**Background**

We are a start-up that runs evening classes in robotics. Our pupils need a small desktop robot arm, moved by hobby servos, with five axes and a pincer. They program it to pick up a stylus and press keys on the bench. The first arms go straight to pupils, who will knock them about and mend them at home.

**Goals**

- Carry 30 g at full reach.
- Reach at least 280 mm from the waist's axis to the middle of the jaws.
- Swing the waist and roll the hand through at least 160° each.
- Hold our stylus, a rubber roller 20 mm across and 18 mm long on an M5 × 50 bolt, and also a playing card.
- Press a 20 mm key lying on the bench 250 mm from the waist's axis.
- Stop all motion by one hand control. The controller stays awake, and nothing moves again until it is told to.
- Let a pupil take off the forearm and hand with a screwdriver, without soldering.

**Constraints**

- 30 arms a year.
- Mass up to 600 g, without the adapter.
- The base, with its fixings, stays within a 150 mm circle and is held to a board by 4 mm screws.
- Supply: our 6 V, 10 A adapter with an XT30 plug. The arm draws 15 W at work.
- Commands come over USB from a laptop.
- Dry rooms at 15 to 30 °C, in lessons of one hour.
- The maker is a small workshop with desktop filament printers. It has no moulds and no machine tools, and one person assembles each arm with hand tools.

**Design reasoning**

## What 30 g at arm's length asks

The links are 126 mm (shoulder to elbow), 79 mm (elbow to wrist) and 116 mm (wrist to the middle of the jaws), 321 mm in all. The worst case is the arm stretched level. Servo masses are known; those of the prints are estimates.

| Group | Mass | From the shoulder |
|---|---|---|
| Upper arm, cover, plugs | 67 g | 60 mm |
| Forearm, two servos | 82 g | 152 mm |
| Wrist bracket, roll servo | 24 g | 233 mm |
| Hand, grip servo | 28 g | 276 mm |
| Payload | 30 g | 321 mm |

The sum is 39,400 g·mm, or 0.39 N m. I count half a servo's stall torque as usable for steady work.

| Axis | Needed | Usable |
|---|---|---|
| Waist | 0.5 N m on 0.009 kg m² reaches 350°/s in 0.11 s | 0.5 N m |
| Shoulder | 0.39 N m | 0.5 N m |
| Elbow | 0.15 N m | 0.5 N m |
| Wrist pitch | 0.06 N m | 0.11 N m |
| Wrist roll | 58 g at most 16 mm off axis: 0.01 N m | 0.11 N m |
| Grip | see the pincer | 0.075 N m |

## Where the motors sit, and what carries the waist

| Choice | Taken | Rejected, and why |
|---|---|---|
| Elbow drive | Servo at the joint, 1:1 | Servo at the shoulder with a rod: saves 55 g × 136 mm = 0.07 N m where 0.11 is already spare, and adds two pivots with play |
| Wrist servos | Micro, 13 g | Standard, 55 g: two of them add 0.18 N m, so the shoulder needs 0.57 N m of its 0.5 |
| Waist support | Thin ball bearing | Plain ring under the rim: 0.39 N m on 3.5 N of weight puts the load 110 mm out, past the 49 mm rim, so the table lifts. Servo horn alone: each 0.5° of shaft play is 2.8 mm at the jaws |
| Links | One plate on one horn | Two cheeks: a second plate and an idle bearing per joint, for plates that see at most about 14 MPa |
| Pincer | One fixed finger, one moving | Two geared fingers: tooth play on both sides of the stylus |

## A waist servo that only turns

The servo hangs shaft up, its case 1 mm above the bench, and that sets the turntable's top at 59 mm. A 30 × 42 × 7 bearing goes round the 24 mm horn and takes weight and tilt. A retainer clamps the outer ring, which stands 0.2 mm proud of its seat. The inner ring is pinched between turntable and bearing clamp by two M3 screws into the horn.

Two cap screws fix the horn in the clamp, and their heads sit in slots under the turntable. At stall each head carries 1.0 N m / 18 mm = 56 N, so the drive doesn't rely on friction. The horn slides on its spline and the servo floats on rubber grommets, so printing errors don't load the shaft.

## Arm and wrist

The upper arm is 6 mm thick. A stalled waist bends it flatwise: at the shoulder's holes 31.8 mm of width and 5 mm of thickness remain, so 1000 N·mm / 133 mm³ = 7.5 MPa. The same stall is 3.1 N at the jaws. In the forearm it bends two strips beside the elbow servo, each 4.5 × 5 mm: 3.1 N × 165 mm / 37 mm³ = 14 MPa.

The wrist bracket hangs on a micro servo's plastic horn. A flanged bush behind it runs 0.3 mm clear of the forearm. In use the servo's bearing carries the hand; under a knock the flange lands and spares the horn.

## Holding the stylus

The usable 0.075 N m at 57.5 mm gives 1.3 N. Each jaw is a 140° vee faced with two rubber strips. Four flanks at 0.69 N, with friction taken as 0.5, hold 1.4 N along the roller against 0.3 N of payload. The pads meet 17° past the stylus position, so the finger can close on a card too. The jaws then stand 17° askew and pinch it at the pads' edges.

## Pieces for 30 arms a year

Thirteen prints an arm make 390 a year, which desktop printers can handle without tooling. The price is that each shape must suit one direction of layers.

| Piece | Material | Process and what it asks |
|---|---|---|
| Drum, floor | PLA | Printed upright; supports under column feet, ports and screw recesses |
| Bearing deck, clamp | PLA | Printed; crush ribs in the clamp replace a close fit |
| Retainer, turntable | PLA | Printed on a flat face, no supports |
| Shoulder mount | PLA | Printed on its front, so layers run up the post |
| Upper arm, forearm | PLA | Printed flat, layers along the link |
| Arm cover | PLA | Printed face up, hollow supported |
| Wrist bracket, palm with fixed finger, moving finger | PLA | Printed flat |
| Jaw pads (4) | NBR rubber | Cut by laser from 1.5 mm sheet, glued |
| Controller board | FR4 | Etched and soldered |

Bought: three standard servos (1.0 N m), two metal-geared micro servos (0.22 N m), one plastic-geared micro servo (0.15 N m), horns, bearing, bush, switch, Arduino Nano, XT30 socket, fuses, plugs and screws.

## Power and stop

At work the servos take an estimated 2.5 A, or 15 W at 6 V. All six stalled take 2 + 2 + 2 + 0.8 + 0.8 + 0.7 = 8.3 A, within the adapter's 10 A. The board carries an Arduino Nano, the XT30 socket and a resettable fuse for each servo, which holds 1.1 A for a standard servo and 0.5 A for a micro. A single fuse for all six would have to pass 8.3 A, four times what one stalled standard servo takes, and would miss it. A servo's own fuse guards its lead, but trips only at 1.5 to 2 times what it holds: 1.65 to 2.2 A, or 0.75 to 1 A for a micro. It may therefore let a stall of 2 A or 0.8 A last, which is to be tested; the stall sensing still to be worked out must end it. It also passes the grip servo's 0.7 A. The main fuse, two regulators, capacitor, grip shunt and the two resistors that halve the 6 V rail for the Nano's 5 V input are still to be picked and placed; the model doesn't have them. The XT30 socket's holes are drawn 5 mm apart, and must be checked against its maker's sheet before boards are ordered. A rocker switch in the drum cuts the servo rail only. Once the two resistors are placed and its program is written, the controller is to see that rail fall and end its pulses.

## Leads through the moving joints

Five leads pass the turntable through a 9 × 8 mm slot, which lets a plug through but not a servo. Below it they lie in a rolling loop, tied at both ends with 140 mm between, for the waist's half turn. Under the arm cover the four outer servos plug into extensions. Two combs take the pull, and each lead is folded there to give slack to elbow and wrist.

## Assembly and service

1. Snap in the switch and screw the floor, with its board, into the drum.
2. Build bearing, clamp, horn and waist servo into the deck, and screw that down.
3. Feed the leads through the turntable and tie them. Plug them in through the deck's notch, then fit the turntable.
4. Add mount, shoulder servo, upper arm, forearm, wrist and hand, in that order.
5. Plug in the four leads and close the cover.

To take off forearm and hand, undo two cover screws, pull four plugs and undo four horn screws from behind the arm.

## Check against the brief

| Target | Verdict |
|---|---|
| Five axes and a pincer | Met |
| 30 g at full reach | Met by calculation; the shoulder is closest, 0.39 of 0.5 N m |
| Reach 280 mm | Met: 319 mm level, as the upper arm stops 9.5° above level |
| Waist and roll 160° | Met: 180° each |
| Stylus and card | Stylus met by calculation, with friction assumed; the card, pinched at the pads' edges, is to be tested |
| Key at 250 mm | Reach met: the stylus's tip gets down to 1.3 mm above the bench at 256 mm, within the key's 240 to 260 mm. Landing on 20 mm allows the waist 10 mm / 250 mm = 2.3° of error, and the stylus slips in the pads at about 1.4 N: to be tested |
| Stop and restart | Missed in part: one switch cuts all six servos, but the arm then sinks. The restart lock depends on the two resistors, still to be placed, and on the controller's program, still to be written and tested |
| Forearm off without soldering | Met |
| Knocks from pupils | Not shown: the load of a knock on servo gears, horns and the forearm's strips is to be worked out, then tested |
| 600 g | Estimated 520 g: to be weighed |
| 150 mm circle, 4 mm screws | Met: 128 mm over the tabs, 4.5 mm holes |
| 6 V, 10 A adapter, XT30 | The wall's opening and the board's tab suit the socket; the loaded board is to be tested |
| 15 W at work | To be tested |
| USB | The drum has an opening for the plug; controller and program to be tested |
| 15 to 30 °C, one-hour lessons | Servo heat beside PLA: to be tested |
| 30 a year, no moulds or machine tools | Met: 390 prints a year are under eight a week, and one person can screw, glue and solder each arm with hand tools; the board, the laser-cut jaw pads and the bought parts come from outside |

Weak spots. The first two must be put right and tested before any arm goes to a pupil, and the model still lacks the springs, friction parts and stall sensing for this; the soldered joints stay open too, and the others I accept:

- There are no brakes, so the arm sinks when stopped. At shoulder, elbow and wrist pitch, springs must carry part of the weight and steady friction hold the rest, within the 600 g and each servo's usable torque. The springs' rates and anchors, and the friction at each joint, have to be worked out.
- The controller can't read joint positions and won't notice a blocked link. A finger caught between forearm and arm cover, 25 mm from the elbow's axis, takes 1.0 N m / 25 mm = 40 N, so the controller must sense a stall and back the joint off. The circuit for this, and the current that marks a stall at each joint, have to be worked out.
- The hand's axis lies 37 mm in front of the shoulder servo's collar, and the parts hung out there put about 0.06 N m of twist on that servo's bearings.
- A card sits 8.5 mm off the roll axis, because only one finger moves.
- The grip and roll leads are lengthened with soldered joints, so changing one of those servos alone needs an iron. Pupils mend their arms at home, so a plug and socket must replace each joint, or spare servos must come with long leads.
- Nothing is sealed.

design.py (build123d, millimetres) builds the pieces and their assembly, and ends with product, the parts list, where each made piece names the folder of its shop programs. Its other words: bodies: what moves as one, the first standing still; joins: how the copies of a body hold; joints: a tree, each at 0 in the pose drawn; loose: taken away before the rest moves; flexible: thin and springy; cables: drawn only; order: each copy with the way it comes from, and how far; show: about six seconds of the product at work; stands: false if it is held, hung or bolted down; mounted: what a wall, door or bench holds; prop: only held or worked on; in_place: wound, tied or threaded where it sits; yearly: how many are made in a year; spec: the ratings, loads, sizes and flows of such a product; drives: what moves each axis; tools: tool points with their payload. Part 1 of 2:

FILE: design.py
"""A printed desktop arm with five axes and a pincer, moved by six hobby servos."""

from dataclasses import dataclass
from math import asin, cos, radians, sin, tan

from build123d import *


TABLE_Z = 59  # top of the turntable
SHOULDER_H = 45  # shoulder axis above it
ARM_L, FORE_L = 126, 79  # shoulder to elbow, elbow to wrist
ARM_ANGLE, FORE_ANGLE, HAND_ANGLE = 109.5, 39.5, 0  # each link above level
ROLL_ANGLE = 16
DRUM_ANGLE = -29  # where the supply port points


# ---- Hobby servos. Origin: the output's axis, at the underside of the ears; the long end lies at -x
@dataclass(frozen=True)
class Servo:
    length: float
    width: float
    up: float  # case top above the ears' underside
    down: float  # case bottom below it
    nose: float  # output's axis from the nearer end
    ears: float  # length over the ears
    pitch: float  # ear holes, along the case
    rows: tuple  # ear holes, across it
    hole: float
    collar_d: float
    collar_h: float
    gear_d: float  # second round cover beside the collar
    spline_d: float
    spline_h: float
    teeth: int
    screw: float  # thread in the output

    @property
    def middle(self):
        return self.nose - self.length / 2

    @property
    def holes(self):
        return [(self.middle + side * self.pitch / 2, y) for side in (-1, 1) for y in self.rows]

    @property
    def collar_top(self):
        return self.up + self.collar_h

    @property
    def spline_top(self):
        return self.collar_top + self.spline_h

    @property
    def horn_top(self):
        return self.spline_top + HORN_WEB


STANDARD = Servo(40.4, 20, 10, 26.7, 10.1, 54.5, 49.5, (-5, 5), 4.4, 13, 1.6, 10, 5.9, 3.8, 25, 3)
MICRO = Servo(22.8, 12.2, 6.8, 15.9, 6.1, 32.3, 27.8, (0,), 2, 11.6, 4, 5.6, 4.8, 3, 21, 2)
EAR_T = 2.5
EAR_RIB, EAR_RIB_ROOM = (1.2, 1.8), (2.4, 2.2)  # width and height of the rib on a standard servo's ear, and of its notch
SERVO_PLAY = 0.25  # a side, in the windows
LEAD_PLAY = 0.7  # at each end of the roll servo's window, which its lead must pass
LEAD_UP = 4  # the lead leaves the output end this far above the bottom
GROMMET_H, GROMMET_WAY = 1.2, (4.4, 3.6)  # the standard servo's grommet, and the groove that passes it
OUTPUT_SUNK = 4.4  # the output's journal inside the case
CASE_SCREWS = [(STANDARD.middle + x * 18, y * 7.8) for x in (-1, 1) for y in (-1, 1)]
CASE_SCREW_SUNK = 1
MICRO_CASE_SCREWS = [(MICRO.middle + x * 9.7, y * 4.4) for x in (-1, 1) for y in (-1, 1)]
MICRO_SCREW_SUNK = 0.4
HORN_WEB, HORN_LIFT, HORN_PLAY = 1.2, 0.5, 0.15
DISC_D, DISC_T, DISC_BOLT_R = 24, 3, 9  # round horn of the standard servos
LEVER_L, LEVER_T, LEVER_W, LEVER_HUB_D = 18, 1.5, 4.8, 7.2  # single-arm horn of the micro servos
LEVER_HOLES, LEVER_HOLE_D = (5.5, 8, 10.5, 13, 15.5), 1.3
LEVER_SCREWS = LEVER_HOLES[1::3]  # the pitch horn is screwed on from behind, at root and tip

# ---- Holes in the prints
PILOT_2, PILOT_22, PILOT_29, PILOT_35 = 1.6, 1.7, 2.3, 2.7  # for tapping screws
CLEAR_2, CLEAR_22, CLEAR_3, HEAD_2, HEAD_3 = 2.4, 2.6, 3.4, 4.4, 6.4
LEAD_IN = 0.4
PRINT_PLAY = 0.2  # a side, between two prints
PILOT_SHORT, PILOT_LONG = 6, 8  # depths
CRUSH_R, CRUSH_PROUD, CRUSH_TIGHT, CRUSH_RIBS = 0.7, 0.25, 0.04, 6  # ribs that are crushed as a seat is pushed home, and leave it no play
SUNK_HEAD_D = 6.2  # countersink

# ---- Drum
DRUM_D, DRUM_H, DRUM_WALL = 98, 50, 2.4
TAB_R, TAB_W, TAB_T, TAB_HOLE = 57, 14, 5, 4.5
TAB_COUNT = 4
PORT_W, PORT_Z1 = 11, 21  # the XT30 socket stands in it, flush with the wall
PORT_GROOVE_W, PORT_GROOVE_X = 14.4, 47.4  # behind it, for the socket's lugs and the board's tab
USB_W, USB_H, USB_Z = 13, 11, 18  # passes a mini-USB plug
SWITCH_CUT, SWITCH_Z, SWITCH_X = (19.4, 13), 23.5, -47.5  # cut-out of a 21 x 15 rocker switch
SWITCH_TABS, SWITCH_DEPTH = (0, 7), 12.5
RECEPTACLE_GAP, RECEPTACLE_L = 0.5, 16  # sleeved push-on receptacles
COLUMN_R, COLUMN_D, COLUMN_ANGLES, COLUMN_Z = 42, 7.5, (90, 215, 325), 5.4  # carry floor and deck

# ---- Drum floor, which comes out below with the board on it
FLOOR_Z, FLOOR_T, FLOOR_PAD_D, FLOOR_SUNK, FLOOR_ROOM = 0.4, 2, 10, 2.6, 1

# ---- Bearing deck. The waist servo hangs under it and gives torque only
DECK_Z, DECK_T, TOWER_D, WELL_D, WELL_Z = 31.4, 3.6, 53, 39, 8.4
DECK_NOTCH_X, DECK_NOTCH_Y = (-13, 26), -27.5  # the plugs are pushed on through it
EAR_BLOCK = (19, 8)
WAIST_SWING = 180
HORN_FLOAT = 0.5  # the waist horn slides on its spline, with no centre screw
RUBBER_D, RUBBER_T, WAIST_ROOM = 6.5, 1.2, 0.6  # the servo floats sideways on its rubber grommets, and follows the bearing's axis
EYELET_D, EYELET_BORE, EYELET_RIM_D, EYELET_RIM_T = 3.2, 2.6, 5.5, 0.3

# ---- Waist bearing: both rings are pushed in by hand and clamped from the side
BEARING_BORE, BEARING_OD, BEARING_B, BEARING_Z = 30, 42, 7, 43.6  # 6806
BEARING_PITCH, BEARING_BALL, BEARING_BALLS = 36, 3, 22
BEARING_PLAY = 0.2  # on the diameter, in the outer ring's seat
RETAINER_T, RETAINER_GAP, RETAINER_SCREW_R, RETAINER_SCREWS = 1.6, 0.2, 23.8, 4
CLAMP_FLANGE_T, CLAMP_WEB, CLAMP_GAP = 2, 1.6, 0.4
DOG_D, DOG_H, DOG_SLOT = 5.5, 3, 6.5  # two cap screws fix the horn in the clamp; their heads drive the turntable by radial slots
WAVE_T = 0.5  # wave washers keep the turntable's screws tight as the prints settle

# ---- Controller board
BOARD_Z, BOARD_T, BOARD_R = 10, 1.6, 44
BOARD_SLOT_W, BOARD_SLOT_Y, BOARD_NOTCH_D = 23, -19, 10
SOCKET_FACE_X = 48.8  # of the XT30
BOARD_HOLES = [(35, 16), (35, -13), (-38, 13), (-19.5, -35.5)]
BOARD_BOSS_D, BOARD_PILOT, BOARD_HOLE_D, PIN_HOLE_D, WIRE_HOLE_D = 6.5, 8.6, 3.2, 1, 1.6
NANO_X, BOARD_USB_EDGE = -22.6, 29.5
HEADER_Y, HEADER_STEP, PIN_PITCH = -34.5, 4.5, 2.54
HEADER_X = [HEADER_STEP * (k - 1.5) for k in range(6)]
HEADER_H, PLUG_H = 2.5, 14
SWITCH_PADS = [(17, 3.9), (17, -3.9)]
NANO_L, NANO_W, NANO_ROWS, NANO_PINS = 43.2, 18, 15.24, 15  # two rows of 15 pins
NANO_AT = (NANO_X, BOARD_USB_EDGE - NANO_L / 2)
XT30_L, XT30_W, XT30_H = 17, 10.2, 5.4
SUPPLY_PADS = [(SOCKET_FACE_X - 14, y) for y in (-2.5, 2.5)]
FUSE_Y = -27  # each servo's fuse lies behind its header

# ---- Turntable
TABLE_T, TABLE_SKIN, TABLE_RIM, TABLE_RIB = 8, 3.2, 3, 2.4
TABLE_RIBS, TABLE_RIB_ANGLE, TABLE_PAD_W = 3, 210, 42
HUB_SHOULDER_D, RELIEF_D, RELIEF_T = 32.6, 56, 4.2  # the relief clears the retainer's screws
WIRE_SLOT_AT, WIRE_SLOT = (-30, 6), (9, 8)

# ---- The waist's slack loop is tied at each end, through the eye of a saddle
SADDLE_W, SADDLE_L, SADDLE_BRIDGE, SADDLE_EYE = 4, 7.5, 1.6, (3.5, 2)
LOOP_OUTER_R, DECK_SADDLE_ANGLE, DECK_SADDLE_H = 42.5, 238, 3.6
LOOP_INNER_R, TABLE_SADDLE_ANGLE, TABLE_SADDLE_H = 32, 148, 5.4
LOOP_TURN_ANGLE = 116  # the loop's bend, which rolls from 77 to 154 as the waist swings

# ---- Shoulder mount
MOUNT_Y = 24  # its front face from the waist axis
FOOT_W, FOOT_D, FOOT_H = 46, 18.6, 14.4
FOOT_SCREWS = [(-17, 13), (15, 9.5)]
MOUNT_T, MOUNT_H, MOUNT_POST_X, MOUNT_BAR_X = 9, 68, -19, 11
KEY_W, KEY_L, KEY_H, KEY_PLAY, GUSSET_T = 6, 14, 1.6, 0.3, 2.4
CLIP_AT, CLIP_T = (6.5, 4.5), 1.2  # the clip's channel

# ---- Upper arm and its cover
ARM_T, ARM_R0, ARM_R1, HORN_SEAT = 6, 22.5, 16.5, 1
RIB_W, RIB_H, RIB_X1 = 1.6, 4, 94
COVER_L, COVER_H, COVER_WALL, COVER_ROOF = 105, 20.6, 1.6, 2
COVER_TOP_R, COVER_WAIST_W, COVER_END_W = 16.5, 27, 23  # across its face
COVER_CORNER, COVER_BLEND = 5, 1.2
STEP_X, STEP_L, STEP_H = 31.5, 3.5, 2
PANEL_X0, PANEL_X1, PANEL_W, PANEL_DEPTH = 36, 91, 15, 0.8
COVER_SCREW_X, COVER_SUNK_X, COVER_SUNK = 28.5, 97.5, 3
COVER_BOSS_D, COVER_PAD_D, COVER_SPIGOT, COVER_PAD, COVER_SLOT = 7, 9.8, 1, 3.4, 1
EXIT_ANGLES, EXIT_H = (100, 208), 5.8  # where the leads leave the cover
ENTRY_X, ENTRY_Y, ENTRY_FAR_Y = 99, 4.5, 11  # they enter it through a notch each side of the boss
SILL_H = 14.6  # fills the notch under the pitch lead, and keeps that above the forearm's sweep

# ---- Under the cover each servo plugs into its extension. Two combs keep the pairs mated and take the leads' pull
JACK_T, JACK_W, JACK_L, JACK_DEPTH, JACK_X = 4, 10, 20, 8, 36.6
LANES = [(1.5 - k) * (JACK_T + PRINT_PLAY) for k in range(4)]  # grip, roll, elbow, pitch
COMB_T, COMB_H, COMB_SLOT, COMB_SILL = 1.6, 8, 1.6, 2.4

# ---- Forearm
FORE_T, FORE_END, FORE_TAIL_R, FORE_W0, FORE_W1, FORE_CORNER = 5, 99, 19.5, 30, 25, 2.5
LUG_X, LUG_Y, LUG_R, LUG_HOLE = 43.5, 14.3, 5, 2.2
POCKET_X, POCKET_Y, POCKET, POCKET_DEPTH = 55.3, 5.8, (11, 7.4), 3
FORE_BOSS_D, FORE_BOSS_H = 7.5, 3

# ---- Wrist bracket
WRIST_GAP, WRIST_T, WRIST_R = 0.8, 6.6, 14
WRIST_FLANK_ANGLE = 248  # where the lower flank leaves the round end
BUSH_BORE, BUSH_D, BUSH_L, BUSH_FLANGE_D, BUSH_FLANGE_T = 20, 21, 3.5, 25, 0.5  # round the pitch servo's collar; its flange runs clear of the forearm, and lands when the wrist tilts
FRAME_X0, FRAME_X1, FRAME_H, FRAME_W = 24.5, 35, 38.5, 23.5
FRAME_BEVEL, FRAME_CORNER, FRAME_BLEND = (9, 4.5), 2.5, 0.8
ROLL_Z = 13.5  # roll axis from the bracket's back

# ---- Hand. x along the roll axis, from the back of the palm
PALM_GAP = 0.6
HAND_Z0, FINGER_T, PALM_Z0, PALM_Z1 = -7.5, 5.8, -1.2, 9.5
HAND_WEB = 2  # under the horns' centre screws
PIVOT, HUB_R, GRIP_HORN_ANGLE = (12, 10.5), 7, 25
JAW_Y, JAW_X0, JAW_X1, JAW_TOP, JAW_RIDGE, JAW_BASE = 10, 63, 78, 9, 3.4, 9
JAW_RAMP, JAW_TIP, KNEE_R, FINGER_BEVEL = 5, 2.4, 8, 0.8
VEE_ANGLE, PAD_W, PAD_H, PAD_T, PAD_CORNER, PAD_SQUEEZE = 20, 6, 15, 1.5, 0.5, 0.1  # each jaw has a vee, faced with two rubber strips
FINGER_OUTER = [(55.5, 24), (71, 16.5), (JAW_X1, JAW_Y + JAW_TIP)]
FINGER_INNER = [(JAW_X1, JAW_Y), (JAW_X0, JAW_Y), (61, 14), (54, 17)]
PALM_HEEL = [(0, -5), (3.5, -14.5), (12, -19.5)]  # an arc
PALM_FRONT = [(18, -20), (25, -16), (29, -10.5), (22, -6), (22, 4), (29, 12), (29, 20)]
PALM_FAR = [(21, 34.5), (4, 34.5), (0, 28)]
PALM_ROOT = [(27, -15), (22, -6), (22, 3.1)]  # inner edge of the fixed finger's root
FINGER_ROOT = [(31, 15), (16, 5), (9, 16.5), (21, 22)]  # the moving finger round its hub
SPARE_HOLE_AT, SPARE_HOLE_D = (18.5, -8), 2.5
HEAD_SLOT, HEAD_SLOT_Y = (4.5, 7), -1.3  # under the roll screw's head
PALM_WALL_T, PALM_WALL_Z = 4.6, -4.5  # the back wall that holds the roll horn

# ---- The stylus in the pincer: a bolt through a rubber roller
ROLLER_D, ROLLER_H, ROLLER_Z, STYLUS_X, STYLUS_LEAN, STYLUS_L = 20, 18, -7.5, 69.5, 6, 50

# ---- Servo leads
WIRE_D, WIRE_PITCH = 1.2, 1.3
BUNDLE = 5  # leads that pass the turntable
BEND_R = 3.8  # the tightest bend of a wire
PLUG_RUN_Z = 36.2  # the lowest lead over the plugs, under the turning tie
LANE_Y, DOME_R = 7.6, 13  # beside the cover's far boss, and round the shoulder's axis
FOLD_X0, FOLD_X1, FOLD_R, FOLD_Z = 69, 87, 3.6, 7  # each lead has 50 mm of slack for elbow and wrist

UP = (Align.CENTER, Align.CENTER, Align.MIN)
DOWN = (Align.CENTER, Align.CENTER, Align.MAX)
ALONG = (Align.MIN, Align.CENTER, Align.MIN)
DRUM_BORE = DRUM_D - 2 * DRUM_WALL
WAIST_Z = DECK_Z - RUBBER_T - EAR_T  # underside of the waist servo's ears
SOCKET = WAIST_Z + STANDARD.horn_top + HORN_FLOAT  # height of the waist horn's face
CLAMP_Z, BEARING_TOP = BEARING_Z - CLAMP_FLANGE_T, BEARING_Z + BEARING_B
PORT_TAB_X = PORT_GROOVE_X - 0.3  # the end of the board's tab
PLUG_X = JACK_X + JACK_L - JACK_DEPTH + PLUG_H  # the back of a mated plug
CRADLE_W = len(LANES) * (JACK_T + PRINT_PLAY) + PRINT_PLAY
COVER_SEATS = [(COVER_SCREW_X, COVER_H), (COVER_SUNK_X, COVER_H - STEP_H - COVER_SUNK)]  # under the screw heads
ARM_TAPER = asin((ARM_R0 - ARM_R1) / ARM_L)
FRAME_Y0, FRAME_Y1 = MICRO.middle - FRAME_H / 2, MICRO.middle + FRAME_H / 2
WRIST_HORN_Z = MICRO.horn_top - EAR_T - FORE_T - WRIST_GAP  # the pitch horn's face, from the bracket's back
WRIST_ROOM_H = BUSH_L - BUSH_FLANGE_T + PRINT_PLAY  # clears the bush's end and the pitch servo's collar
VEE_Y = (ROLLER_D / 2 - PAD_SQUEEZE + PAD_T) / cos(radians(VEE_ANGLE))  # the bottom of a jaw's vee
VEE = Pos(STYLUS_X, 0, 0) * Rot(0, -STYLUS_LEAN, 0)  # its axis, in the hand
PALM_SEAT = MICRO.horn_top - MICRO.collar_top - PALM_GAP  # depth of the roll horn's pocket
GRIP_Z = HAND_Z0 + HAND_WEB + MICRO.horn_top  # upper side of the grip servo's ears, as it hangs shaft down


def polar(r, angle):
    return r * cos(radians(angle)), r * sin(radians(angle))


COLUMNS = [polar(COLUMN_R, angle) for angle in COLUMN_ANGLES]
RETAINER_HOLES = [polar(RETAINER_SCREW_R, (k + 0.5) * 360 / RETAINER_SCREWS) for k in range(RETAINER_SCREWS)]
DISC_HOLES = [polar(DISC_BOLT_R, angle) for angle in (0, 90, 180, 270)]
CLAMP_HOLES, DOG_HOLES = DISC_HOLES[1::2], DISC_HOLES[::2]
WAIST_HOLES = [(y, -x) for x, y in STANDARD.holes]  # the waist servo's long end points along +y
DECK_SADDLE = Rot(0, 0, DECK_SADDLE_ANGLE) * Pos(LOOP_OUTER_R, 0, DECK_T + DECK_SADDLE_H) * Rot(0, 0, 180)
TABLE_SADDLE = Rot(0, 0, TABLE_SADDLE_ANGLE) * Pos(LOOP_INNER_R, 0, -TABLE_SKIN - TABLE_SADDLE_H) * Rot(180, 0, 0)


def arm_half(x):
    """Half the upper arm's width, x from the shoulder."""
    return (ARM_R0 - x * sin(ARM_TAPER)) / cos(ARM_TAPER)


def window(servo, ends=SERVO_PLAY, sides=SERVO_PLAY):
    """The cut-out for a servo's case."""
    with BuildSketch() as cut:
        with Locations((servo.middle, 0)):
            Rectangle(servo.length + 2 * ends, servo.width + 2 * sides)
    return cut.sketch


def rib_notches():
    """Room for the ribs on a standard servo's ears, at both ends of its window."""
    with BuildSketch() as cut:
        with Locations((STANDARD.middle, 0)):
            Rectangle(STANDARD.ears + 2 * SERVO_PLAY, EAR_RIB_ROOM[0])
    return cut.sketch


def lever_outline(play=0, hub_play=None):
    with BuildSketch() as outline:
        Circle(LEVER_HUB_D / 2 + (play if hub_play is None else hub_play))
        tip = LEVER_L - LEVER_W / 2
        SlotCenterPoint((tip / 2, 0), (tip, 0), LEVER_W + 2 * play)
    return outline.sketch


def spline_outline(servo, play=0):
    tip, root, step = servo.spline_d / 2 + play, servo.spline_d / 2 - 0.3 + play, 180 / servo.teeth
    with BuildSketch() as outline:
        Polygon(*[polar(root if k % 2 else tip, k * step) for k in range(2 * servo.teeth)], align=None)
    return outline.sketch


def oval(d, stretch):
    """A circle, drawn out along x."""
    return SlotCenterToCenter(stretch, d) if stretch else Circle(d / 2)


def pilots(places, d, depth):
    """Pilot holes down from each place, with a lead-in."""
    with Locations(*places):
        CounterSinkHole(d / 2, d / 2 + LEAD_IN, depth, 90)


def crush_ribs(r, height):
    """Ribs that stand on z = 0 with their middles on the radius r, and end in a lead-in."""
    with BuildPart() as ribs:
        with PolarLocations(r, CRUSH_RIBS):
            Cylinder(CRUSH_R, height, align=UP)
        chamfer(ribs.edges().group_by(Axis.Z)[-1], LEAD_IN)
    return ribs.part


def spigot(height):
    """Stands on z = 0, and is pushed into the inner ring of the 6806 bearing."""
    crest = BEARING_BORE / 2 + CRUSH_TIGHT
    with BuildPart() as seat:
        Cylinder(crest - CRUSH_PROUD, height, align=UP)
        chamfer(seat.edges().sort_by(Axis.Z)[-1], LEAD_IN)
        add(crush_ribs(crest - CRUSH_R, height - LEAD_IN))
    return seat.part


def saddle(height):
    """Leads lie along y on its top, at z = 0, and a cable tie passes through its eye."""
    with BuildPart() as block:
        Box(SADDLE_W, SADDLE_L, height, align=DOWN)
        chamfer(block.edges().filter_by(Axis.X).group_by(Axis.Z)[-1], LEAD_IN)
        with Locations((0, 0, -SADDLE_BRIDGE)):
            Box(SADDLE_W, *SADDLE_EYE, align=DOWN, mode=Mode.SUBTRACT)
    return block.part


# ======== Printed pieces


def make_drum():
    inner = DRUM_BORE / 2
    with BuildPart() as drum:
        Cylinder(DRUM_D / 2, DRUM_H, align=UP)
        chamfer(drum.edges().sort_by(Axis.Z)[-1], 0.6)
        with BuildSketch():
            with PolarLocations(TAB_R - TAB_W / 2, TAB_COUNT, 45):
                SlotCenterToCenter(TAB_W, TAB_W)
        extrude(amount=TAB_T)
        with Locations((0, 0, TAB_T)), PolarLocations(TAB_R, TAB_COUNT, 45):
            CounterSinkHole(TAB_HOLE / 2, TAB_HOLE / 2 + 1, TAB_T, 90)
        Hole(inner)

        # flat panel for the switch, and the two ports
        with Locations((SWITCH_X, 0, 0)):
            Box(DRUM_WALL, SWITCH_CUT[0] + 4, DECK_Z + DECK_T, align=(Align.MIN, Align.CENTER, Align.MIN))
        with BuildSketch(Plane.XZ):
            with Locations((SWITCH_X, SWITCH_Z)):
                flat = SWITCH_CUT[1] / 2 + 1.5
                Polygon((0, -flat), (0, flat), (-2, flat + 3), (-2, -flat - 3), align=None)
        extrude(amount=SWITCH_CUT[0], both=True, mode=Mode.SUBTRACT)
        with Locations((SWITCH_X, 0, SWITCH_Z)):
            Box(3 * DRUM_WALL, *SWITCH_CUT, mode=Mode.SUBTRACT)
        with Locations((inner, 0, 0)):  # open below, where the socket slides in
            Box(3 * DRUM_WALL, PORT_W, PORT_Z1, align=UP, mode=Mode.SUBTRACT)
            Box(2 * (PORT_GROOVE_X - inner), PORT_GROOVE_W, PORT_Z1, align=UP, mode=Mode.SUBTRACT)
        with Locations((NANO_X, inner - 4, USB_Z)):
            Box(USB_W, 16, USB_H, mode=Mode.SUBTRACT)

        # columns, with one pilot hole for the deck's screw and the floor's
        with BuildSketch(Plane.XY.offset(COLUMN_Z)):
            with Locations(*[Rot(0, 0, angle) * Pos(COLUMN_R, 0) for angle in COLUMN_ANGLES]):
                Circle(COLUMN_D / 2)
                Rectangle(inner - COLUMN_R + 1, COLUMN_D, align=(Align.MIN, Align.CENTER))
        extrude(amount=DECK_Z - COLUMN_Z)
        pilots([(x, y, DECK_Z) for x, y in COLUMNS], PILOT_29, DECK_Z - COLUMN_Z)
    return drum.part


def drum_plate():
    """The outline of floor and deck: the drum's bore, clocked by the switch's panel."""
    with BuildSketch() as plate:
        Circle(DRUM_BORE / 2 - PRINT_PLAY)
        with Locations((SWITCH_X + DRUM_WALL + PRINT_PLAY, 0)):
            Rectangle(DRUM_D, DRUM_D, align=(Align.MAX, Align.CENTER), mode=Mode.SUBTRACT)
    return plate.sketch


def make_drum_floor():
    with BuildPart() as floor:
        extrude(drum_plate(), amount=FLOOR_T)
        chamfer(floor.faces().sort_by(Axis.Z)[-1].edges(), LEAD_IN)
        with BuildSketch():
            with Locations(*COLUMNS):
                Circle(FLOOR_PAD_D / 2)
            add(drum_plate(), mode=Mode.INTERSECT)
        extrude(amount=COLUMN_Z - FLOOR_Z)
        with Locations(*[Location((x, y, 0), (180, 0, 0)) for x, y in COLUMNS]):
            CounterBoreHole(CLEAR_3 / 2, HEAD_3 / 2, FLOOR_SUNK)
        with Locations(*BOARD_HOLES):
            Cylinder(BOARD_BOSS_D / 2, BOARD_Z - FLOOR_Z, align=UP)
        pilots([(x, y, BOARD_Z - FLOOR_Z) for x, y in BOARD_HOLES], PILOT_29, BOARD_PILOT)
        for x, height in ((BOARD_R, FLOOR_T), (PORT_GROOVE_X, BOARD_Z + BOARD_T - PRINT_PLAY - FLOOR_Z)):  # a tongue shuts the port under the socket
            with BuildSketch():
                with Locations((x, 0)):
                    Rectangle(DRUM_D, PORT_W - 2 * PRINT_PLAY, align=(Align.MIN, Align.CENTER))
                Circle(DRUM_D / 2, mode=Mode.INTERSECT)
            extrude(amount=height)
        with BuildSketch():
            add(window(STANDARD, FLOOR_ROOM, FLOOR_ROOM), rotation=-90)
        extrude(amount=FLOOR_T, mode=Mode.SUBTRACT)
    return floor.part


def make_bearing_deck():
    top = BEARING_TOP - RETAINER_GAP - DECK_Z
    with BuildPart() as deck:
        extrude(drum_plate(), amount=DECK_T)
        chamfer(deck.faces().sort_by(Axis.Z)[0].edges(), LEAD_IN)
        Cylinder(TOWER_D / 2, top, align=UP)
        with Locations((0, WAIST_HOLES[0][1])):
            Box(*EAR_BLOCK, WELL_Z, align=UP)
        with Locations((0, 0, top)):  # seat of the 6806 bearing, over a well for the clamp
            CounterBoreHole(WELL_D / 2, (BEARING_OD + BEARING_PLAY) / 2, BEARING_B - RETAINER_GAP, top - WELL_Z)
        chamfer(deck.faces().sort_by(Axis.Z)[-1].inner_wires()[0].edges(), LEAD_IN)
        pilots([(x, y, top) for x, y in RETAINER_HOLES], PILOT_22, PILOT_SHORT)
        with BuildSketch():
            add(window(STANDARD, WAIST_ROOM, WAIST_ROOM), rotation=-90)
            with Locations((DECK_NOTCH_X[0], DECK_NOTCH_Y)):
                RectangleRounded(DECK_NOTCH_X[1] - DECK_NOTCH_X[0], DRUM_D / 2, 3, align=(Align.MIN, Align.MAX))
        extrude(amount=WELL_Z, mode=Mode.SUBTRACT)
        with BuildSketch():
            add(rib_notches(), rotation=-90)
        extrude(amount=EAR_RIB_ROOM[1] - RUBBER_T, mode=Mode.SUBTRACT)
        with Locations(*[(x, y, DECK_T) for x, y in COLUMNS]):  # the heads lie flush, under the slack loop
            CounterSinkHole(CLEAR_3 / 2, SUNK_HEAD_D / 2, DECK_T, 90)
        with Locations(*WAIST_HOLES):  # the eyelets bear round these, so they have no lead-in
            Cylinder(PILOT_22 / 2, WELL_Z, align=UP, mode=Mode.SUBTRACT)
        with Locations(DECK_SADDLE):
            add(saddle(DECK_SADDLE_H))
    return deck.part


def make_bearing_retainer():  # holds the outer ring down
    with BuildPart() as retainer:
        Cylinder(TOWER_D / 2, RETAINER_T, align=UP)
        Hole(WELL_D / 2)
        with Locations(*RETAINER_HOLES):
            Hole(CLEAR_22 / 2)
    return retainer.part


def horn_passages(holes):
    """Holes for screws that go into the waist horn, and a sight hole between them."""
    Hole(HEAD_3 / 2)
    with Locations(*holes):
        Hole(CLEAR_3 / 2)


def make_bearing_clamp():  # centres the waist horn in the inner ring
    socket, crest = SOCKET - CLAMP_Z, DISC_D / 2 - CRUSH_TIGHT
    with BuildPart() as clamp:
        Cylinder(HUB_SHOULDER_D / 2, CLAMP_FLANGE_T, align=UP)
        with Locations((0, 0, CLAMP_FLANGE_T)):
            add(spigot(SOCKET + CLAMP_WEB - BEARING_Z))
        Cylinder(crest + CRUSH_PROUD, socket, align=UP, mode=Mode.SUBTRACT)
        chamfer(clamp.faces().sort_by(Axis.Z)[0].inner_wires()[0].edges(), LEAD_IN)
        with Locations(Location((0, 0, socket), (180, 0, 0))):
            add(crush_ribs(crest + CRUSH_R, socket - LEAD_IN))
        horn_passages(DISC_HOLES)
    return clamp.part


def make_turntable():
    with BuildPart() as table:
        Cylinder(DRUM_D / 2, TABLE_T, align=DOWN)
        chamfer(table.edges().filter_by(GeomType.CIRCLE), LEAD_IN)
        with BuildSketch(Plane.XY.offset(-TABLE_T)):  # ribbed underside, solid under the mount
            Circle(DRUM_D / 2 - TABLE_RIM)
            Circle(RELIEF_D / 2, mode=Mode.SUBTRACT)
            with PolarLocations(0, TABLE_RIBS, TABLE_RIB_ANGLE, 180):
                Rectangle(DRUM_D, TABLE_RIB, align=(Align.MIN, Align.CENTER), mode=Mode.SUBTRACT)
            Rectangle(TABLE_PAD_W, DRUM_D, align=(Align.CENTER, Align.MIN), mode=Mode.SUBTRACT)
        extrude(amount=TABLE_T - TABLE_SKIN, mode=Mode.SUBTRACT)
        with Locations((0, 0, -RELIEF_T)):
            Cylinder(RELIEF_D / 2, TABLE_T, align=DOWN, mode=Mode.SUBTRACT)

        # shoulder and spigot for the 6806 bearing
        Cylinder(HUB_SHOULDER_D / 2, TABLE_Z - BEARING_TOP, align=DOWN)
        length = BEARING_TOP - SOCKET - CLAMP_WEB - CLAMP_GAP
        with Locations(Location((0, 0, BEARING_TOP - TABLE_Z), (180, 0, 0))):
            add(spigot(length))
        horn_passages(CLAMP_HOLES)
        with BuildSketch(Plane.XY.offset(BEARING_TOP - TABLE_Z - length)):  # slots that grip the drive screws' heads
            with Locations(*DOG_HOLES):
                SlotOverall(DOG_SLOT, DOG_D)
        extrude(amount=DOG_H, mode=Mode.SUBTRACT)
        chamfer([edge for wire in table.faces().sort_by(Axis.Z)[0].inner_wires() if len(wire.edges()) > 1 for edge in wire.edges()], LEAD_IN)

        with BuildSketch():
            with Locations(WIRE_SLOT_AT):
                RectangleRounded(*WIRE_SLOT, 2)
        extrude(amount=-TABLE_T, mode=Mode.SUBTRACT)
        chamfer(table.edges(Select.LAST).group_by(Axis.Z)[-1], LEAD_IN)
        with Locations(TABLE_SADDLE):
            add(saddle(TABLE_SADDLE_H))
        with Locations((0, MOUNT_Y + KEY_L / 2, 0)):  # groove for the mount's key
            Box(KEY_W + KEY_PLAY, KEY_L + KEY_PLAY, KEY_H + PRINT_PLAY, align=DOWN, mode=Mode.SUBTRACT)
        pilots([(x, MOUNT_Y + y, 0) for x, y in FOOT_SCREWS], PILOT_29, TABLE_T)
    return table.part


def make_shoulder_mount():
    post_face = -STANDARD.width / 2 - SERVO_PLAY
    bar_z = SHOULDER_H + STANDARD.nose + SERVO_PLAY
    with BuildPart() as mount:
        Box(FOOT_W, FOOT_D, FOOT_H, align=(Align.CENTER, Align.MIN, Align.MIN))
        with BuildSketch(Plane.XZ):
            Polygon((MOUNT_POST_X, FOOT_H), (post_face, FOOT_H), (post_face, bar_z), (MOUNT_BAR_X, bar_z), (MOUNT_BAR_X, MOUNT_H), (MOUNT_POST_X, MOUNT_H), align=None)
            with Locations((0, bar_z)):  # passes the servo's lead
                Rectangle(*GROMMET_WAY, mode=Mode.SUBTRACT)
        extrude(amount=-MOUNT_T)
        fillet(mount.edges().filter_by(Axis.Y).group_by(Axis.Z)[-1], 1.5)
        with BuildSketch(Plane.YZ.offset(post_face)):  # gusset
            Polygon((MOUNT_T, FOOT_H), (FOOT_D, FOOT_H), (MOUNT_T, bar_z), align=None)
        extrude(amount=-GUSSET_T)
        Box(KEY_W, KEY_L, KEY_H, align=(Align.CENTER, Align.MIN, Align.MAX))
        chamfer(mount.faces().sort_by(Axis.Z)[0].edges(), LEAD_IN)
        pilots([Location((y, 0, SHOULDER_H + x), (90, 0, 0)) for x, y in STANDARD.holes], PILOT_35, PILOT_LONG)
        pilots([(*CLIP_AT, MOUNT_H)], PILOT_22, PILOT_SHORT)
        with Locations(*[(x, y, FOOT_H) for x, y in FOOT_SCREWS]):
            Hole(CLEAR_3 / 2, FOOT_H)
    return mount.part


def make_upper_arm():
    with BuildPart() as arm:
        with BuildSketch():
            Circle(ARM_R0)
            with Locations((ARM_L, 0)):
                Circle(ARM_R1)
            flank = [(x + r * sin(ARM_TAPER), r * cos(ARM_TAPER)) for x, r in ((0, ARM_R0), (ARM_L, ARM_R1))]
            Polygon(*[(x, -y) for x, y in flank], *flank[::-1], align=None)
        extrude(amount=ARM_T)
        chamfer(arm.faces().sort_by(Axis.Z)[0].edges(), LEAD_IN)

        # the shoulder horn sits in the back, the elbow horn in the front
        with Locations(Location((0, 0, 0), (180, 0, 0)), (ARM_L, 0, ARM_T)):
            Hole(DISC_D / 2 + HORN_PLAY, HORN_SEAT)
            Cone(DISC_D / 2 + HORN_PLAY, DISC_D / 2 + HORN_PLAY + LEAD_IN, LEAD_IN, align=DOWN, mode=Mode.SUBTRACT)
        with Locations((0, 0, ARM_T), (ARM_L, 0, ARM_T)):
            Hole(HEAD_3 / 2, ARM_T)
            with Locations(*DISC_HOLES):
                Hole(CLEAR_3 / 2, ARM_T)

        # ribs along the cable way, the plugs' combs, the pitch lead's sill and the cover's bosses
        combs = JACK_X - PRINT_PLAY - COMB_T, PLUG_X + PRINT_PLAY
        with Locations(*[(combs[0], side * (CRADLE_W + RIB_W) / 2, ARM_T) for side in (-1, 1)]):
            Box(RIB_X1 - combs[0], RIB_W, RIB_H, align=ALONG)
        with Locations(*[(x, 0, ARM_T) for x in combs]):
            Box(COMB_T, CRADLE_W + 2 * RIB_W, COMB_H, align=ALONG)
            with Locations(*[(0, y, COMB_SILL) for y in LANES]):
                Box(COMB_T, COMB_SLOT, COMB_H, align=ALONG, mode=Mode.SUBTRACT)
        with BuildSketch(Plane.XY.offset(ARM_T)):
            with Locations((COVER_L - COVER_CORNER / 2, -(ENTRY_Y + ENTRY_FAR_Y) / 2)):
                RectangleRounded(COVER_CORNER - 2 * LEAD_IN, ENTRY_FAR_Y - ENTRY_Y - 2 * LEAD_IN, 1)
        extrude(amount=SILL_H)
        fillet(arm.faces().sort_by(Axis.Z)[-1].edges(), 0.8)
        for x, seat in COVER_SEATS:
            with Locations((x, 0, ARM_T)):
                Cylinder(COVER_BOSS_D / 2, seat - COVER_PAD, align=UP)
            chamfer(arm.faces().filter_by(Plane.XY).sort_by_distance((x, 0, ARM_T + seat))[0].edges(), LEAD_IN)
            pilots([(x, 0, ARM_T + seat - COVER_PAD)], PILOT_29, PILOT_LONG)
    return arm.part


def cover_section(z, inset=0):
    """The cover's outline at height z: it leans in from the arm's edge to the face."""
    lean = z / COVER_H
    r, waist, end = (low + (high - low) * lean - inset for low, high in ((ARM_R0, COVER_TOP_R), (arm_half(STEP_X), COVER_WAIST_W / 2), (arm_half(COVER_L), COVER_END_W / 2)))
    with BuildSketch(Plane.XY.offset(z)) as section:
        with BuildLine():
            Polyline((0, -r), (STEP_X, -waist), (COVER_L - inset, -end), (COVER_L - inset, end), (STEP_X, waist), (0, r))
            ThreePointArc((0, r), (-r, 0), (0, -r))
        make_face()
        fillet(section.vertices().group_by(Axis.X)[-1], COVER_CORNER - inset)
    return section.sketch


def make_arm_cover():
    face = COVER_H - STEP_H
    with BuildPart() as cover:
        loft([cover_section(0), cover_section(COVER_H)], ruled=True)
        with BuildSketch(Plane.XZ):  # the step in the face
            Polygon((STEP_X, COVER_H), (STEP_X + STEP_L, face), (COVER_L + 1, face), (COVER_L + 1, COVER_H + 1), (STEP_X, COVER_H + 1), align=None)
        extrude(amount=ARM_R0, both=True, mode=Mode.SUBTRACT)
        fillet([edge for edge in cover.edges() if edge.bounding_box().min.Z > face - 0.1 and (abs(edge.center().Y) > 1 or not 0 < edge.center().X < PANEL_X1)], COVER_BLEND)
        loft([cover_section(-1, COVER_WALL), cover_section(face - COVER_ROOF, COVER_WALL)], ruled=True, mode=Mode.SUBTRACT)
        with BuildSketch(Plane.XY.offset(face)):  # name panel
            with Locations(((PANEL_X0 + PANEL_X1) / 2, 0)):
                RectangleRounded(PANEL_X1 - PANEL_X0, PANEL_W, 1)
        extrude(amount=-PANEL_DEPTH, mode=Mode.SUBTRACT)
        with BuildSketch():
            Polygon((0, 0), *[polar(3 * ARM_R0, angle) for angle in EXIT_ANGLES], align=None)
        extrude(amount=EXIT_H, mode=Mode.SUBTRACT)
        jambs = [edge for edge in cover.edges(Select.LAST) if edge.bounding_box().size.Z > EXIT_H / 2]
        fillet(jambs, COVER_WALL / 3)
        with BuildSketch():
            with Locations((ENTRY_X, ENTRY_Y)):
                Rectangle(2 * COVER_CORNER, ARM_R1, align=Align.MIN)
            with Locations((ENTRY_X, -ENTRY_FAR_Y)):
                Rectangle(2 * COVER_CORNER, ENTRY_FAR_Y - ENTRY_Y, align=Align.MIN)
        extrude(amount=face - COVER_ROOF, mode=Mode.SUBTRACT)
        with Locations((JACK_X + JACK_L / 2, 0, JACK_W + PRINT_PLAY)):  # holds the sockets down
            Box(RIB_W, CRADLE_W, face - COVER_ROOF - JACK_W - PRINT_PLAY, align=UP)

        # each screw's pad has a socket that finds its boss on the arm, the far one a slot
        socket = COVER_BOSS_D + 2 * PRINT_PLAY
        for (x, seat), slot in zip(COVER_SEATS, (0, COVER_SLOT)):
            foot = seat - COVER_PAD - COVER_SPIGOT
            with BuildSketch(Plane.XY.offset(foot)), Locations((x, 0)):
                oval(COVER_PAD_D, slot)
            extrude(amount=face - COVER_ROOF / 2 - foot)
            with BuildSketch(Plane.XY.offset(foot)), Locations((x, 0)):
                oval(socket, slot)
            extrude(amount=COVER_SPIGOT, mode=Mode.SUBTRACT)
            with Locations((x, 0, foot)):
                Hole(CLEAR_3 / 2)
            with Locations((x, 0, seat)):
                Cylinder(HEAD_3 / 2, COVER_H, align=UP, mode=Mode.SUBTRACT)
    return cover.part


def make_forearm():
    with BuildPart() as forearm:
        with BuildSketch() as plate:
            Circle(FORE_TAIL_R)
            Rectangle(3 * FORE_TAIL_R, FORE_W0, mode=Mode.INTERSECT)
            Polygon((0, -FORE_W0 / 2), (LUG_X / 2, -FORE_W0 / 2), (FORE_END, -FORE_W1 / 2), (FORE_END, FORE_W1 / 2), (LUG_X / 2, FORE_W0 / 2), (0, FORE_W0 / 2), align=None)
            fillet(plate.vertices().group_by(Axis.X)[-1], FORE_CORNER)
            with Locations((LUG_X, -LUG_Y), (LUG_X, LUG_Y)):
                Circle(LUG_R)
            fillet([v for v in plate.vertices() if abs(v.X - LUG_X) < LUG_R + 1 and abs(v.Y) < LUG_Y + 0.5], 2)
        extrude(amount=FORE_T)
        elbow_holes = [(-x, y) for x, y in STANDARD.holes]
        with Locations(*elbow_holes):
            Cylinder(FORE_BOSS_D / 2, FORE_BOSS_H, align=DOWN)
        with BuildSketch():
            add(window(STANDARD), rotation=180)
            with Locations((FORE_L, 0)):
                add(window(MICRO))
            with Locations((LUG_X, -LUG_Y), (LUG_X, LUG_Y)):
                Circle(LUG_HOLE / 2)
            with Locations(*[(FORE_L + x, y) for x, y in MICRO.holes]):
                Circle(PILOT_2 / 2)
        extrude(amount=FORE_T, both=True, mode=Mode.SUBTRACT)
        with BuildSketch(Plane.XY.offset(FORE_T)):
            add(rib_notches(), rotation=180)
        extrude(amount=-EAR_RIB_ROOM[1], mode=Mode.SUBTRACT)
        pilots([(x, y, FORE_T) for x, y in elbow_holes], PILOT_35, FORE_T + FORE_BOSS_H)
        with Locations((POCKET_X, POCKET_Y, FORE_T)):
            Box(*POCKET, POCKET_DEPTH, align=DOWN, mode=Mode.SUBTRACT)
    return forearm.part


def make_wrist_bracket():
    with BuildPart() as bracket:
        with BuildSketch():
            Circle(WRIST_R)
            Polygon(polar(WRIST_R, WRIST_FLANK_ANGLE), (FRAME_X0, FRAME_Y0), (FRAME_X0, FRAME_Y1), (0, WRIST_R), align=None)
        extrude(amount=WRIST_T)
        with BuildSketch(Plane.YZ.offset(FRAME_X0)) as frame:
            run, rise = FRAME_BEVEL
            Polygon((FRAME_Y0, 0), (FRAME_Y1, 0), (FRAME_Y1, FRAME_W - rise), (FRAME_Y1 - run, FRAME_W), (FRAME_Y0 + run, FRAME_W), (FRAME_Y0, FRAME_W - rise), align=None)
            fillet(frame.vertices().sort_by(Axis.Y)[2:], FRAME_CORNER)
            with Locations((0, ROLL_Z)):
                add(window(MICRO, ends=LEAD_PLAY), mode=Mode.SUBTRACT)
        extrude(amount=FRAME_X1 - FRAME_X0)
        fillet(bracket.faces().sort_by(Axis.X)[-1].outer_wire().edges().sort_by(Axis.Z)[1:], FRAME_BLEND)
        pilots([Location((FRAME_X1, x, ROLL_Z), (0, 90, 0)) for x, _ in MICRO.holes], PILOT_2, PILOT_SHORT)

        # Ribs grip the horn's hub. The centre screw holds the bracket between the horn and the bush's flange, which runs over the forearm
        Cylinder((BUSH_D + PRINT_PLAY) / 2, WRIST_ROOM_H, align=UP, mode=Mode.SUBTRACT)
        crest = LEVER_HUB_D / 2 - CRUSH_TIGHT
        Cylinder(crest + CRUSH_PROUD, WRIST_T, align=UP, mode=Mode.SUBTRACT)
        with Locations((0, 0, WRIST_ROOM_H)):
            add(crush_ribs(crest + CRUSH_R, WRIST_HORN_Z - LEVER_T - WRIST_ROOM_H))
        with BuildSketch(Plane.XY.offset(WRIST_HORN_Z - LEVER_T)):
            add(lever_outline(HORN_PLAY))
        extrude(amount=LEVER_T, mode=Mode.SUBTRACT)
        with Locations(*[Location((r, 0, 0), (180, 0, 0)) for r in LEVER_SCREWS]):
            CounterBoreHole(CLEAR_2 / 2, HEAD_2 / 2, WRIST_ROOM_H, WRIST_T)
    return bracket.part


def finger_body(root):
    """A finger on the +y side, from its root to the jaw, which leans in to a ridge."""
    top = HAND_Z0 + FINGER_T
    with BuildSketch(Plane.XY.offset(HAND_Z0)) as plan:
        Polygon(*(FINGER_OUTER + FINGER_INNER + root)[::-1], align=None)
        fillet([plan.vertices().sort_by_distance(knee)[0] for knee in FINGER_OUTER[:2] + FINGER_INNER[2:]], KNEE_R)
    with BuildPart() as finger:
        extrude(plan.sketch, amount=JAW_TOP - HAND_Z0, dir=(0, 0, 1))
        with BuildSketch(Plane.YZ):
            Polygon((JAW_Y + JAW_BASE, top), (4 * JAW_Y, top), (4 * JAW_Y, JAW_TOP), (JAW_Y + JAW_RIDGE, JAW_TOP), align=None)
        extrude(amount=JAW_X1, mode=Mode.SUBTRACT)
        with BuildSketch(Plane.XZ):
            Polygon((0, top), (JAW_X0 - JAW_RAMP, top), (JAW_X0, JAW_TOP), (0, JAW_TOP), align=None)
        extrude(amount=-4 * JAW_Y, mode=Mode.SUBTRACT)
        with BuildSketch(Plane(VEE)):
            half = (VEE_Y - JAW_Y + 1) / tan(radians(VEE_ANGLE))
            Polygon((0, VEE_Y), (-half, JAW_Y - 1), (half, JAW_Y - 1), align=None)
        extrude(amount=PAD_H, both=True, mode=Mode.SUBTRACT)
    return finger.part


def outer_edges(part, side):
    """The lower edges of a finger's outer flank, on the side given."""
    rim = part.faces().sort_by(Axis.Z)[0].outer_wire().edges()
    return [edge for edge in rim if side * (edge @ 0.5).Y > 0 and not part.is_inside(edge @ 0.5 + Vector(0, side * 0.1, 1)) and part.is_inside(edge @ 0.5 + Vector(0, -side * 0.1, 1))]


def palm_outline(z, onward):
    """The palm at height z: its round heel, then straight edges through the points given."""
    with BuildSketch(Plane.XY.offset(z)) as outline:
        with BuildLine():
            ThreePointArc(*PALM_HEEL)
            Polyline(PALM_HEEL[-1], *onward, PALM_HEEL[0])
        make_face()
    return outline.sketch


def make_palm_with_fixed_finger():
    grip = Location(PIVOT, -90)
    front = max(x for x, _ in PALM_FRONT)
    fixed_finger = mirror(finger_body([(x, -y) for x, y in (PALM_ROOT[0], PALM_FRONT[0])]), Plane.XZ)
    with BuildPart() as palm:
        extrude(palm_outline(PALM_Z0, PALM_FRONT + PALM_FAR), amount=PALM_Z1 - PALM_Z0)
        extrude(palm_outline(HAND_Z0, [PALM_FRONT[0], *PALM_ROOT, (0, PALM_ROOT[-1][1])]), amount=PALM_Z0 - HAND_Z0)
        add(fixed_finger)
        chamfer(outer_edges(palm.part, -1), FINGER_BEVEL)
        with Locations((0, 0, PALM_WALL_Z)):
            Box(PALM_WALL_T, LEVER_L + 3, PALM_Z0 - PALM_WALL_Z, align=(Align.MIN, Align.MIN, Align.MIN))

        # the roll horn's pocket, its screw and the driver's way to it
        with BuildSketch(Plane.YZ):
            add(lever_outline(HORN_PLAY))
        extrude(amount=PALM_SEAT, mode=Mode.SUBTRACT)
        with Locations(Location((front, 0, 0), (0, 90, 0))):
            CounterBoreHole(CLEAR_2 / 2, HEAD_2 / 2, front - PALM_SEAT - HAND_WEB, front)
        with Locations((PALM_SEAT + HAND_WEB, HEAD_SLOT_Y, HAND_Z0)):
            Box(*HEAD_SLOT, -HAND_Z0, align=(Align.MIN, Align.CENTER, Align.MIN), mode=Mode.SUBTRACT)
        with Locations((*SPARE_HOLE_AT, PALM_Z1)):
            Hole(SPARE_HOLE_D / 2)

        # the grip servo hangs through the block by its ears
        with BuildSketch(Plane.XY.offset(PALM_Z0)):
            with Locations(grip):
                add(window(MICRO))
        extrude(amount=PALM_Z1 - PALM_Z0, mode=Mode.SUBTRACT)
        with Locations(Pos(0, 0, GRIP_Z - EAR_T) * grip):
            with Locations((MICRO.middle, 0)):
                Box(MICRO.ears + 2 * SERVO_PLAY, MICRO.width + 2 * SERVO_PLAY, 2 * EAR_T, align=UP, mode=Mode.SUBTRACT)
            pilots(MICRO.holes, PILOT_2, GRIP_Z - EAR_T - PALM_Z0)
    return palm.part


def make_moving_finger():
    with BuildPart() as finger:
        add(finger_body(FINGER_ROOT))
        chamfer(outer_edges(finger.part, 1), FINGER_BEVEL)
        with Locations((*PIVOT, HAND_Z0)):
            Cylinder(HUB_R, FINGER_T, align=UP)
            Hole(CLEAR_2 / 2)
        with BuildSketch(Plane.XY.offset(HAND_Z0 + HAND_WEB)):  # the grip horn's pocket
            with Locations(Location(PIVOT, GRIP_HORN_ANGLE)):
                add(lever_outline(HORN_PLAY))
        extrude(amount=FINGER_T, mode=Mode.SUBTRACT)
    return finger.part


def make_jaw_pad():
    with BuildPart() as pad:
        with BuildSketch():
            RectangleRounded(PAD_W, PAD_H, PAD_CORNER)
        extrude(amount=PAD_T)
    return pad.part


def make_controller_board():
    with BuildPart() as board:
        with BuildSketch():
            Circle(BOARD_R)
            Rectangle(PORT_TAB_X, PORT_GROOVE_W - 0.6, align=(Align.MIN, Align.CENTER))  # carries the XT30 out to the wall
            with Locations((0, BOARD_SLOT_Y)):
                RectangleRounded(BOARD_SLOT_W, 2 * BOARD_R, 2, align=(Align.CENTER, Align.MIN), mode=Mode.SUBTRACT)
            with Locations((0, BOARD_USB_EDGE)):  # the Nano's USB socket overhangs this edge
                Rectangle(BOARD_R, BOARD_R, align=(Align.MAX, Align.MIN), mode=Mode.SUBTRACT)
            with Locations(*COLUMNS[1:]):
                Circle(BOARD_NOTCH_D / 2, mode=Mode.SUBTRACT)
            with Locations(*BOARD_HOLES):
                Circle(BOARD_HOLE_D / 2, mode=Mode.SUBTRACT)
            with Locations(*[(x, HEADER_Y + k * PIN_PITCH) for x in HEADER_X for k in (-1, 0, 1)]):
                Circle(PIN_HOLE_D / 2, mode=Mode.SUBTRACT)
            with Locations(NANO_AT), GridLocations(NANO_ROWS, PIN_PITCH, 2, NANO_PINS):
                Circle(PIN_HOLE_D / 2, mode=Mode.SUBTRACT)
            with Locations(*SWITCH_PADS, *SUPPLY_PADS):
                Circle(WIRE_HOLE_D / 2, mode=Mode.SUBTRACT)
        extrude(amount=BOARD_T)
    return board.part


# ======== Bought pieces


def servo_case(servo):
    bottom = -servo.down
    with BuildPart() as case:
        with Locations((servo.middle, 0, bottom)):
            Box(servo.length, servo.width, servo.up + servo.down, align=UP)
        fillet(case.edges().filter_by(Axis.Z), servo.width / 20)
        chamfer(case.faces().sort_by(Axis.Z)[0].edges(), 0.4)
        for z in (-3, bottom + LEAD_UP + 1.5):  # seams between lid, middle and floor
            with BuildSketch(Plane.XY.offset(z)):
                with Locations((servo.middle, 0)):
                    Rectangle(servo.length + 1, servo.width + 1)
                    RectangleRounded(servo.length - 0.5, servo.width - 0.5, servo.width / 20, mode=Mode.SUBTRACT)
            extrude(amount=0.25, mode=Mode.SUBTRACT)
        with BuildSketch():
            with Locations((servo.middle, 0)):
                RectangleRounded(servo.ears, servo.width - 1, servo.width / 6)
            with Locations(*servo.holes):
                Circle(servo.hole / 2, mode=Mode.SUBTRACT)
            with Locations(*[(x + (servo.hole if x > 0 else -servo.hole) / 2, y) for x, y in servo.holes]):
                Rectangle(servo.hole, servo.hole / 2, mode=Mode.SUBTRACT)  # each hole opens to the ear's end
        extrude(amount=EAR_T)
        with BuildSketch(Plane.XY.offset(servo.up)):
            Circle(servo.collar_d / 2)
            with Locations((-servo.collar_d / 2 - 0.15 * servo.gear_d, 0)):
                Circle(servo.gear_d / 2)
        extrude(amount=servo.collar_h)
        with Locations((0, 0, servo.collar_top)):
            Hole(servo.spline_d / 2 + 0.03, OUTPUT_SUNK)
    return case.part


def make_standard_servo_case():
    with BuildPart() as case:
        add(servo_case(STANDARD))
        with BuildSketch(Plane.XZ):  # the lid slopes down over the motor
            tail = STANDARD.nose - STANDARD.length
            Polygon((tail, STANDARD.up - 3.5), (tail + 15, STANDARD.up), (tail, STANDARD.up), align=None)
        extrude(amount=STANDARD.width, both=True, mode=Mode.SUBTRACT)
        with BuildSketch(Plane.XZ):  # a rib stiffens each ear
            for side in (-1, 1):
                root, end = (STANDARD.middle + side * length / 2 for length in (STANDARD.length, STANDARD.ears))
                Polygon(*[(root, EAR_T), (end, EAR_T), (root, EAR_T + EAR_RIB[1])][::side], align=None)
        extrude(amount=EAR_RIB[0] / 2, both=True)
        with Locations(Location((0, 0, -STANDARD.down), (180, 0, 0))):
            with Locations(*CASE_SCREWS):
                CounterBoreHole(1, 1.9, CASE_SCREW_SUNK, 24)
            Hole(3, 0.3)
        with Locations((STANDARD.nose, 0, LEAD_UP - STANDARD.down)):  # the lead's grommet
            Box(2 * GROMMET_H, 4, 2.6)
    return case.part


def make_micro_servo_case():
    with BuildPart() as case:
        add(servo_case(MICRO))
        with Locations(Location((0, 0, -MICRO.down), (180, 0, 0))), Locations(*MICRO_CASE_SCREWS):
            CounterBoreHole(0.6, 1.2, MICRO_SCREW_SUNK, 13)
    return case.part


def servo_output(servo, bore):
    with BuildPart() as output:
        with Locations((0, 0, servo.collar_top)):
            Cylinder(servo.spline_d / 2, OUTPUT_SUNK, align=DOWN)
        extrude(Plane.XY.offset(servo.collar_top) * spline_outline(servo), amount=servo.spline_h)
        with Locations((0, 0, servo.spline_top)):
            Hole(bore / 2, servo.spline_h + OUTPUT_SUNK - 0.5)
    return output.part


def make_standard_servo_output():
    return servo_output(STANDARD, STANDARD.screw)


def make_micro_servo_output():
    return servo_output(MICRO, MICRO.screw)


def make_grip_servo_output():  # the plastic last gear, with a plain hole for a tapping screw
    return servo_output(MICRO, PILOT_2)

def make_servo_grommet():
    with BuildPart() as grommet:
        Cylinder(STANDARD.hole / 2, EAR_T, align=UP)
        with Locations((0, 0, -RUBBER_T), (0, 0, EAR_T)):
            Cylinder(RUBBER_D / 2, RUBBER_T, align=UP)
        Hole(EYELET_D / 2)
    return grommet.part


def make_servo_eyelet():  # the screw is tightened on it, and not on the rubber
    with BuildPart() as eyelet:
        with Locations((0, 0, -RUBBER_T)):
            Cylinder(EYELET_D / 2, EAR_T + 2 * RUBBER_T, align=UP)
            Cylinder(EYELET_RIM_D / 2, EYELET_RIM_T, align=DOWN)
        Hole(EYELET_BORE / 2)
    return eyelet.part


def make_disc_horn():
    with BuildPart() as horn:
        with Locations((0, 0, STANDARD.horn_top)):
            Cylinder(DISC_D / 2, DISC_T, align=DOWN)
            Cylinder(4.5, STANDARD.horn_top - STANDARD.collar_top - HORN_LIFT, align=DOWN)
            with Locations(*DISC_HOLES):
                Hole(1.5)
            Hole(1.6)
        extrude(Plane.XY.offset(STANDARD.collar_top) * spline_outline(STANDARD, 0.01), amount=STANDARD.spline_h, mode=Mode.SUBTRACT)
    return horn.part


def make_lever_horn():
    with BuildPart() as horn:
        extrude(Plane.XY.offset(MICRO.horn_top - LEVER_T) * lever_outline(), amount=LEVER_T)
        with Locations((0, 0, MICRO.horn_top)):
            Cylinder(LEVER_HUB_D / 2, MICRO.horn_top - MICRO.collar_top - HORN_LIFT, align=DOWN)
            Hole(1.1)
            with Locations(*[(r, 0) for r in LEVER_HOLES]):
                Hole(LEVER_HOLE_D / 2)
        extrude(Plane.XY.offset(MICRO.collar_top) * spline_outline(MICRO, 0.01), amount=MICRO.spline_h, mode=Mode.SUBTRACT)
    return horn.part


def pan_screw(d, length, head_d, head_h, point):
    """A cross-recessed pan head screw; point is the length of a tapping screw's tip."""
    tip = (0.1 * d, point) if point else (0.38 * d, 0.12 * d)
    with BuildPart() as screw:
        with BuildSketch(Plane.XZ):
            with BuildLine():
                Polyline((0.3 * head_d, head_h), (0, head_h), (0, -length), (tip[0], -length), (d / 2, tip[1] - length), (d / 2, 0), (head_d / 2, 0), (head_d / 2, head_h / 2))
                RadiusArc((head_d / 2, head_h / 2), (0.3 * head_d, head_h), -0.3 * head_d)
            make_face()
        revolve(axis=Axis.Z)
        with Locations((0, 0, head_h)), PolarLocations(0, 2, 0, 180):
            Box(0.52 * head_d, 0.13 * head_d, 0.6 * head_h, align=DOWN, mode=Mode.SUBTRACT)
    return screw.part


def make_tapping_screw(d, length):
    return pan_screw(d, length, 1.9 * d, 0.83 * d, 0.8 * d)


def make_machine_screw(d, length):  # ISO 7045
    return pan_screw(d, length, {2: 4, 3: 5.6}[d], 0.8 * d, 0)


def make_case_screw():
    return pan_screw(2, 22, 3.4, 1.4, 0)


def make_grip_case_screw():
    return pan_screw(1.2, 12, 2.2, 0.9, 0)


def make_drive_screw():  # ISO 4762 M3x5
    with BuildPart() as screw:
        Cylinder(DOG_D / 2, DOG_H, align=UP)
        Cylinder(1.5, 5, align=DOWN)
        ends = screw.edges().filter_by(GeomType.CIRCLE).sort_by(Axis.Z)
        chamfer([ends[0], ends[-1]], 0.3)
        with BuildSketch(Plane.XY.offset(DOG_H)):
            RegularPolygon(1.25, 6, major_radius=False)
        extrude(amount=-1.6, mode=Mode.SUBTRACT)
    return screw.part


def make_deck_screw():  # countersunk, 3 x 12
    with BuildPart() as screw:
        with BuildSketch(Plane.XZ):
            Polygon((0, 0), (0, -12), (0.1, -12), (1.5, -8.4), (1.5, -1.5), (3, 0), align=None)
        revolve(axis=Axis.Z)
        with PolarLocations(0, 2, 0, 180):
            Box(3, 0.7, 1.2, align=DOWN, mode=Mode.SUBTRACT)
    return screw.part


def make_wave_washer():  # DIN 137 M3, pressed flat
    with BuildPart() as washer:
        Cylinder(3.5, WAVE_T, align=UP)
        Hole(1.6)
    return washer.part


def make_wrist_bush():
    with BuildPart() as bush:
        Cylinder(BUSH_FLANGE_D / 2, BUSH_FLANGE_T, align=DOWN)
        Cylinder(BUSH_D / 2, BUSH_L - BUSH_FLANGE_T, align=UP)
        chamfer(bush.edges().sort_by(Axis.Z)[-1], 0.3)
        Hole(BUSH_BORE / 2)
    return bush.part


def bearing_ring(bore, outside):
    with BuildPart() as ring:
        with BuildSketch(Plane.XZ) as section:
            with Locations(((bore + outside) / 4, BEARING_B / 2)):
                Rectangle((outside - bore) / 2, BEARING_B)
            chamfer(section.vertices(), 0.3)
            with Locations((BEARING_PITCH / 2, BEARING_B / 2)):
                Circle(0.51 * BEARING_BALL, mode=Mode.SUBTRACT)
        revolve(axis=Axis.Z)
    return ring.part


def make_bearing_outer_ring():
    return bearing_ring(BEARING_PITCH + 0.6 * BEARING_BALL, BEARING_OD)


def make_bearing_inner_ring():
    return bearing_ring(BEARING_BORE, BEARING_PITCH - 0.6 * BEARING_BALL)


def make_bearing_balls():
    with BuildPart() as balls:
        with Locations((0, 0, BEARING_B / 2)):
            Cylinder(BEARING_PITCH / 2 + 0.5, 1)
            Cylinder(BEARING_PITCH / 2 - 0.5, 1, mode=Mode.SUBTRACT)
            with PolarLocations(BEARING_PITCH / 2, BEARING_BALLS):
                Sphere(BEARING_BALL / 2)
    return balls.part
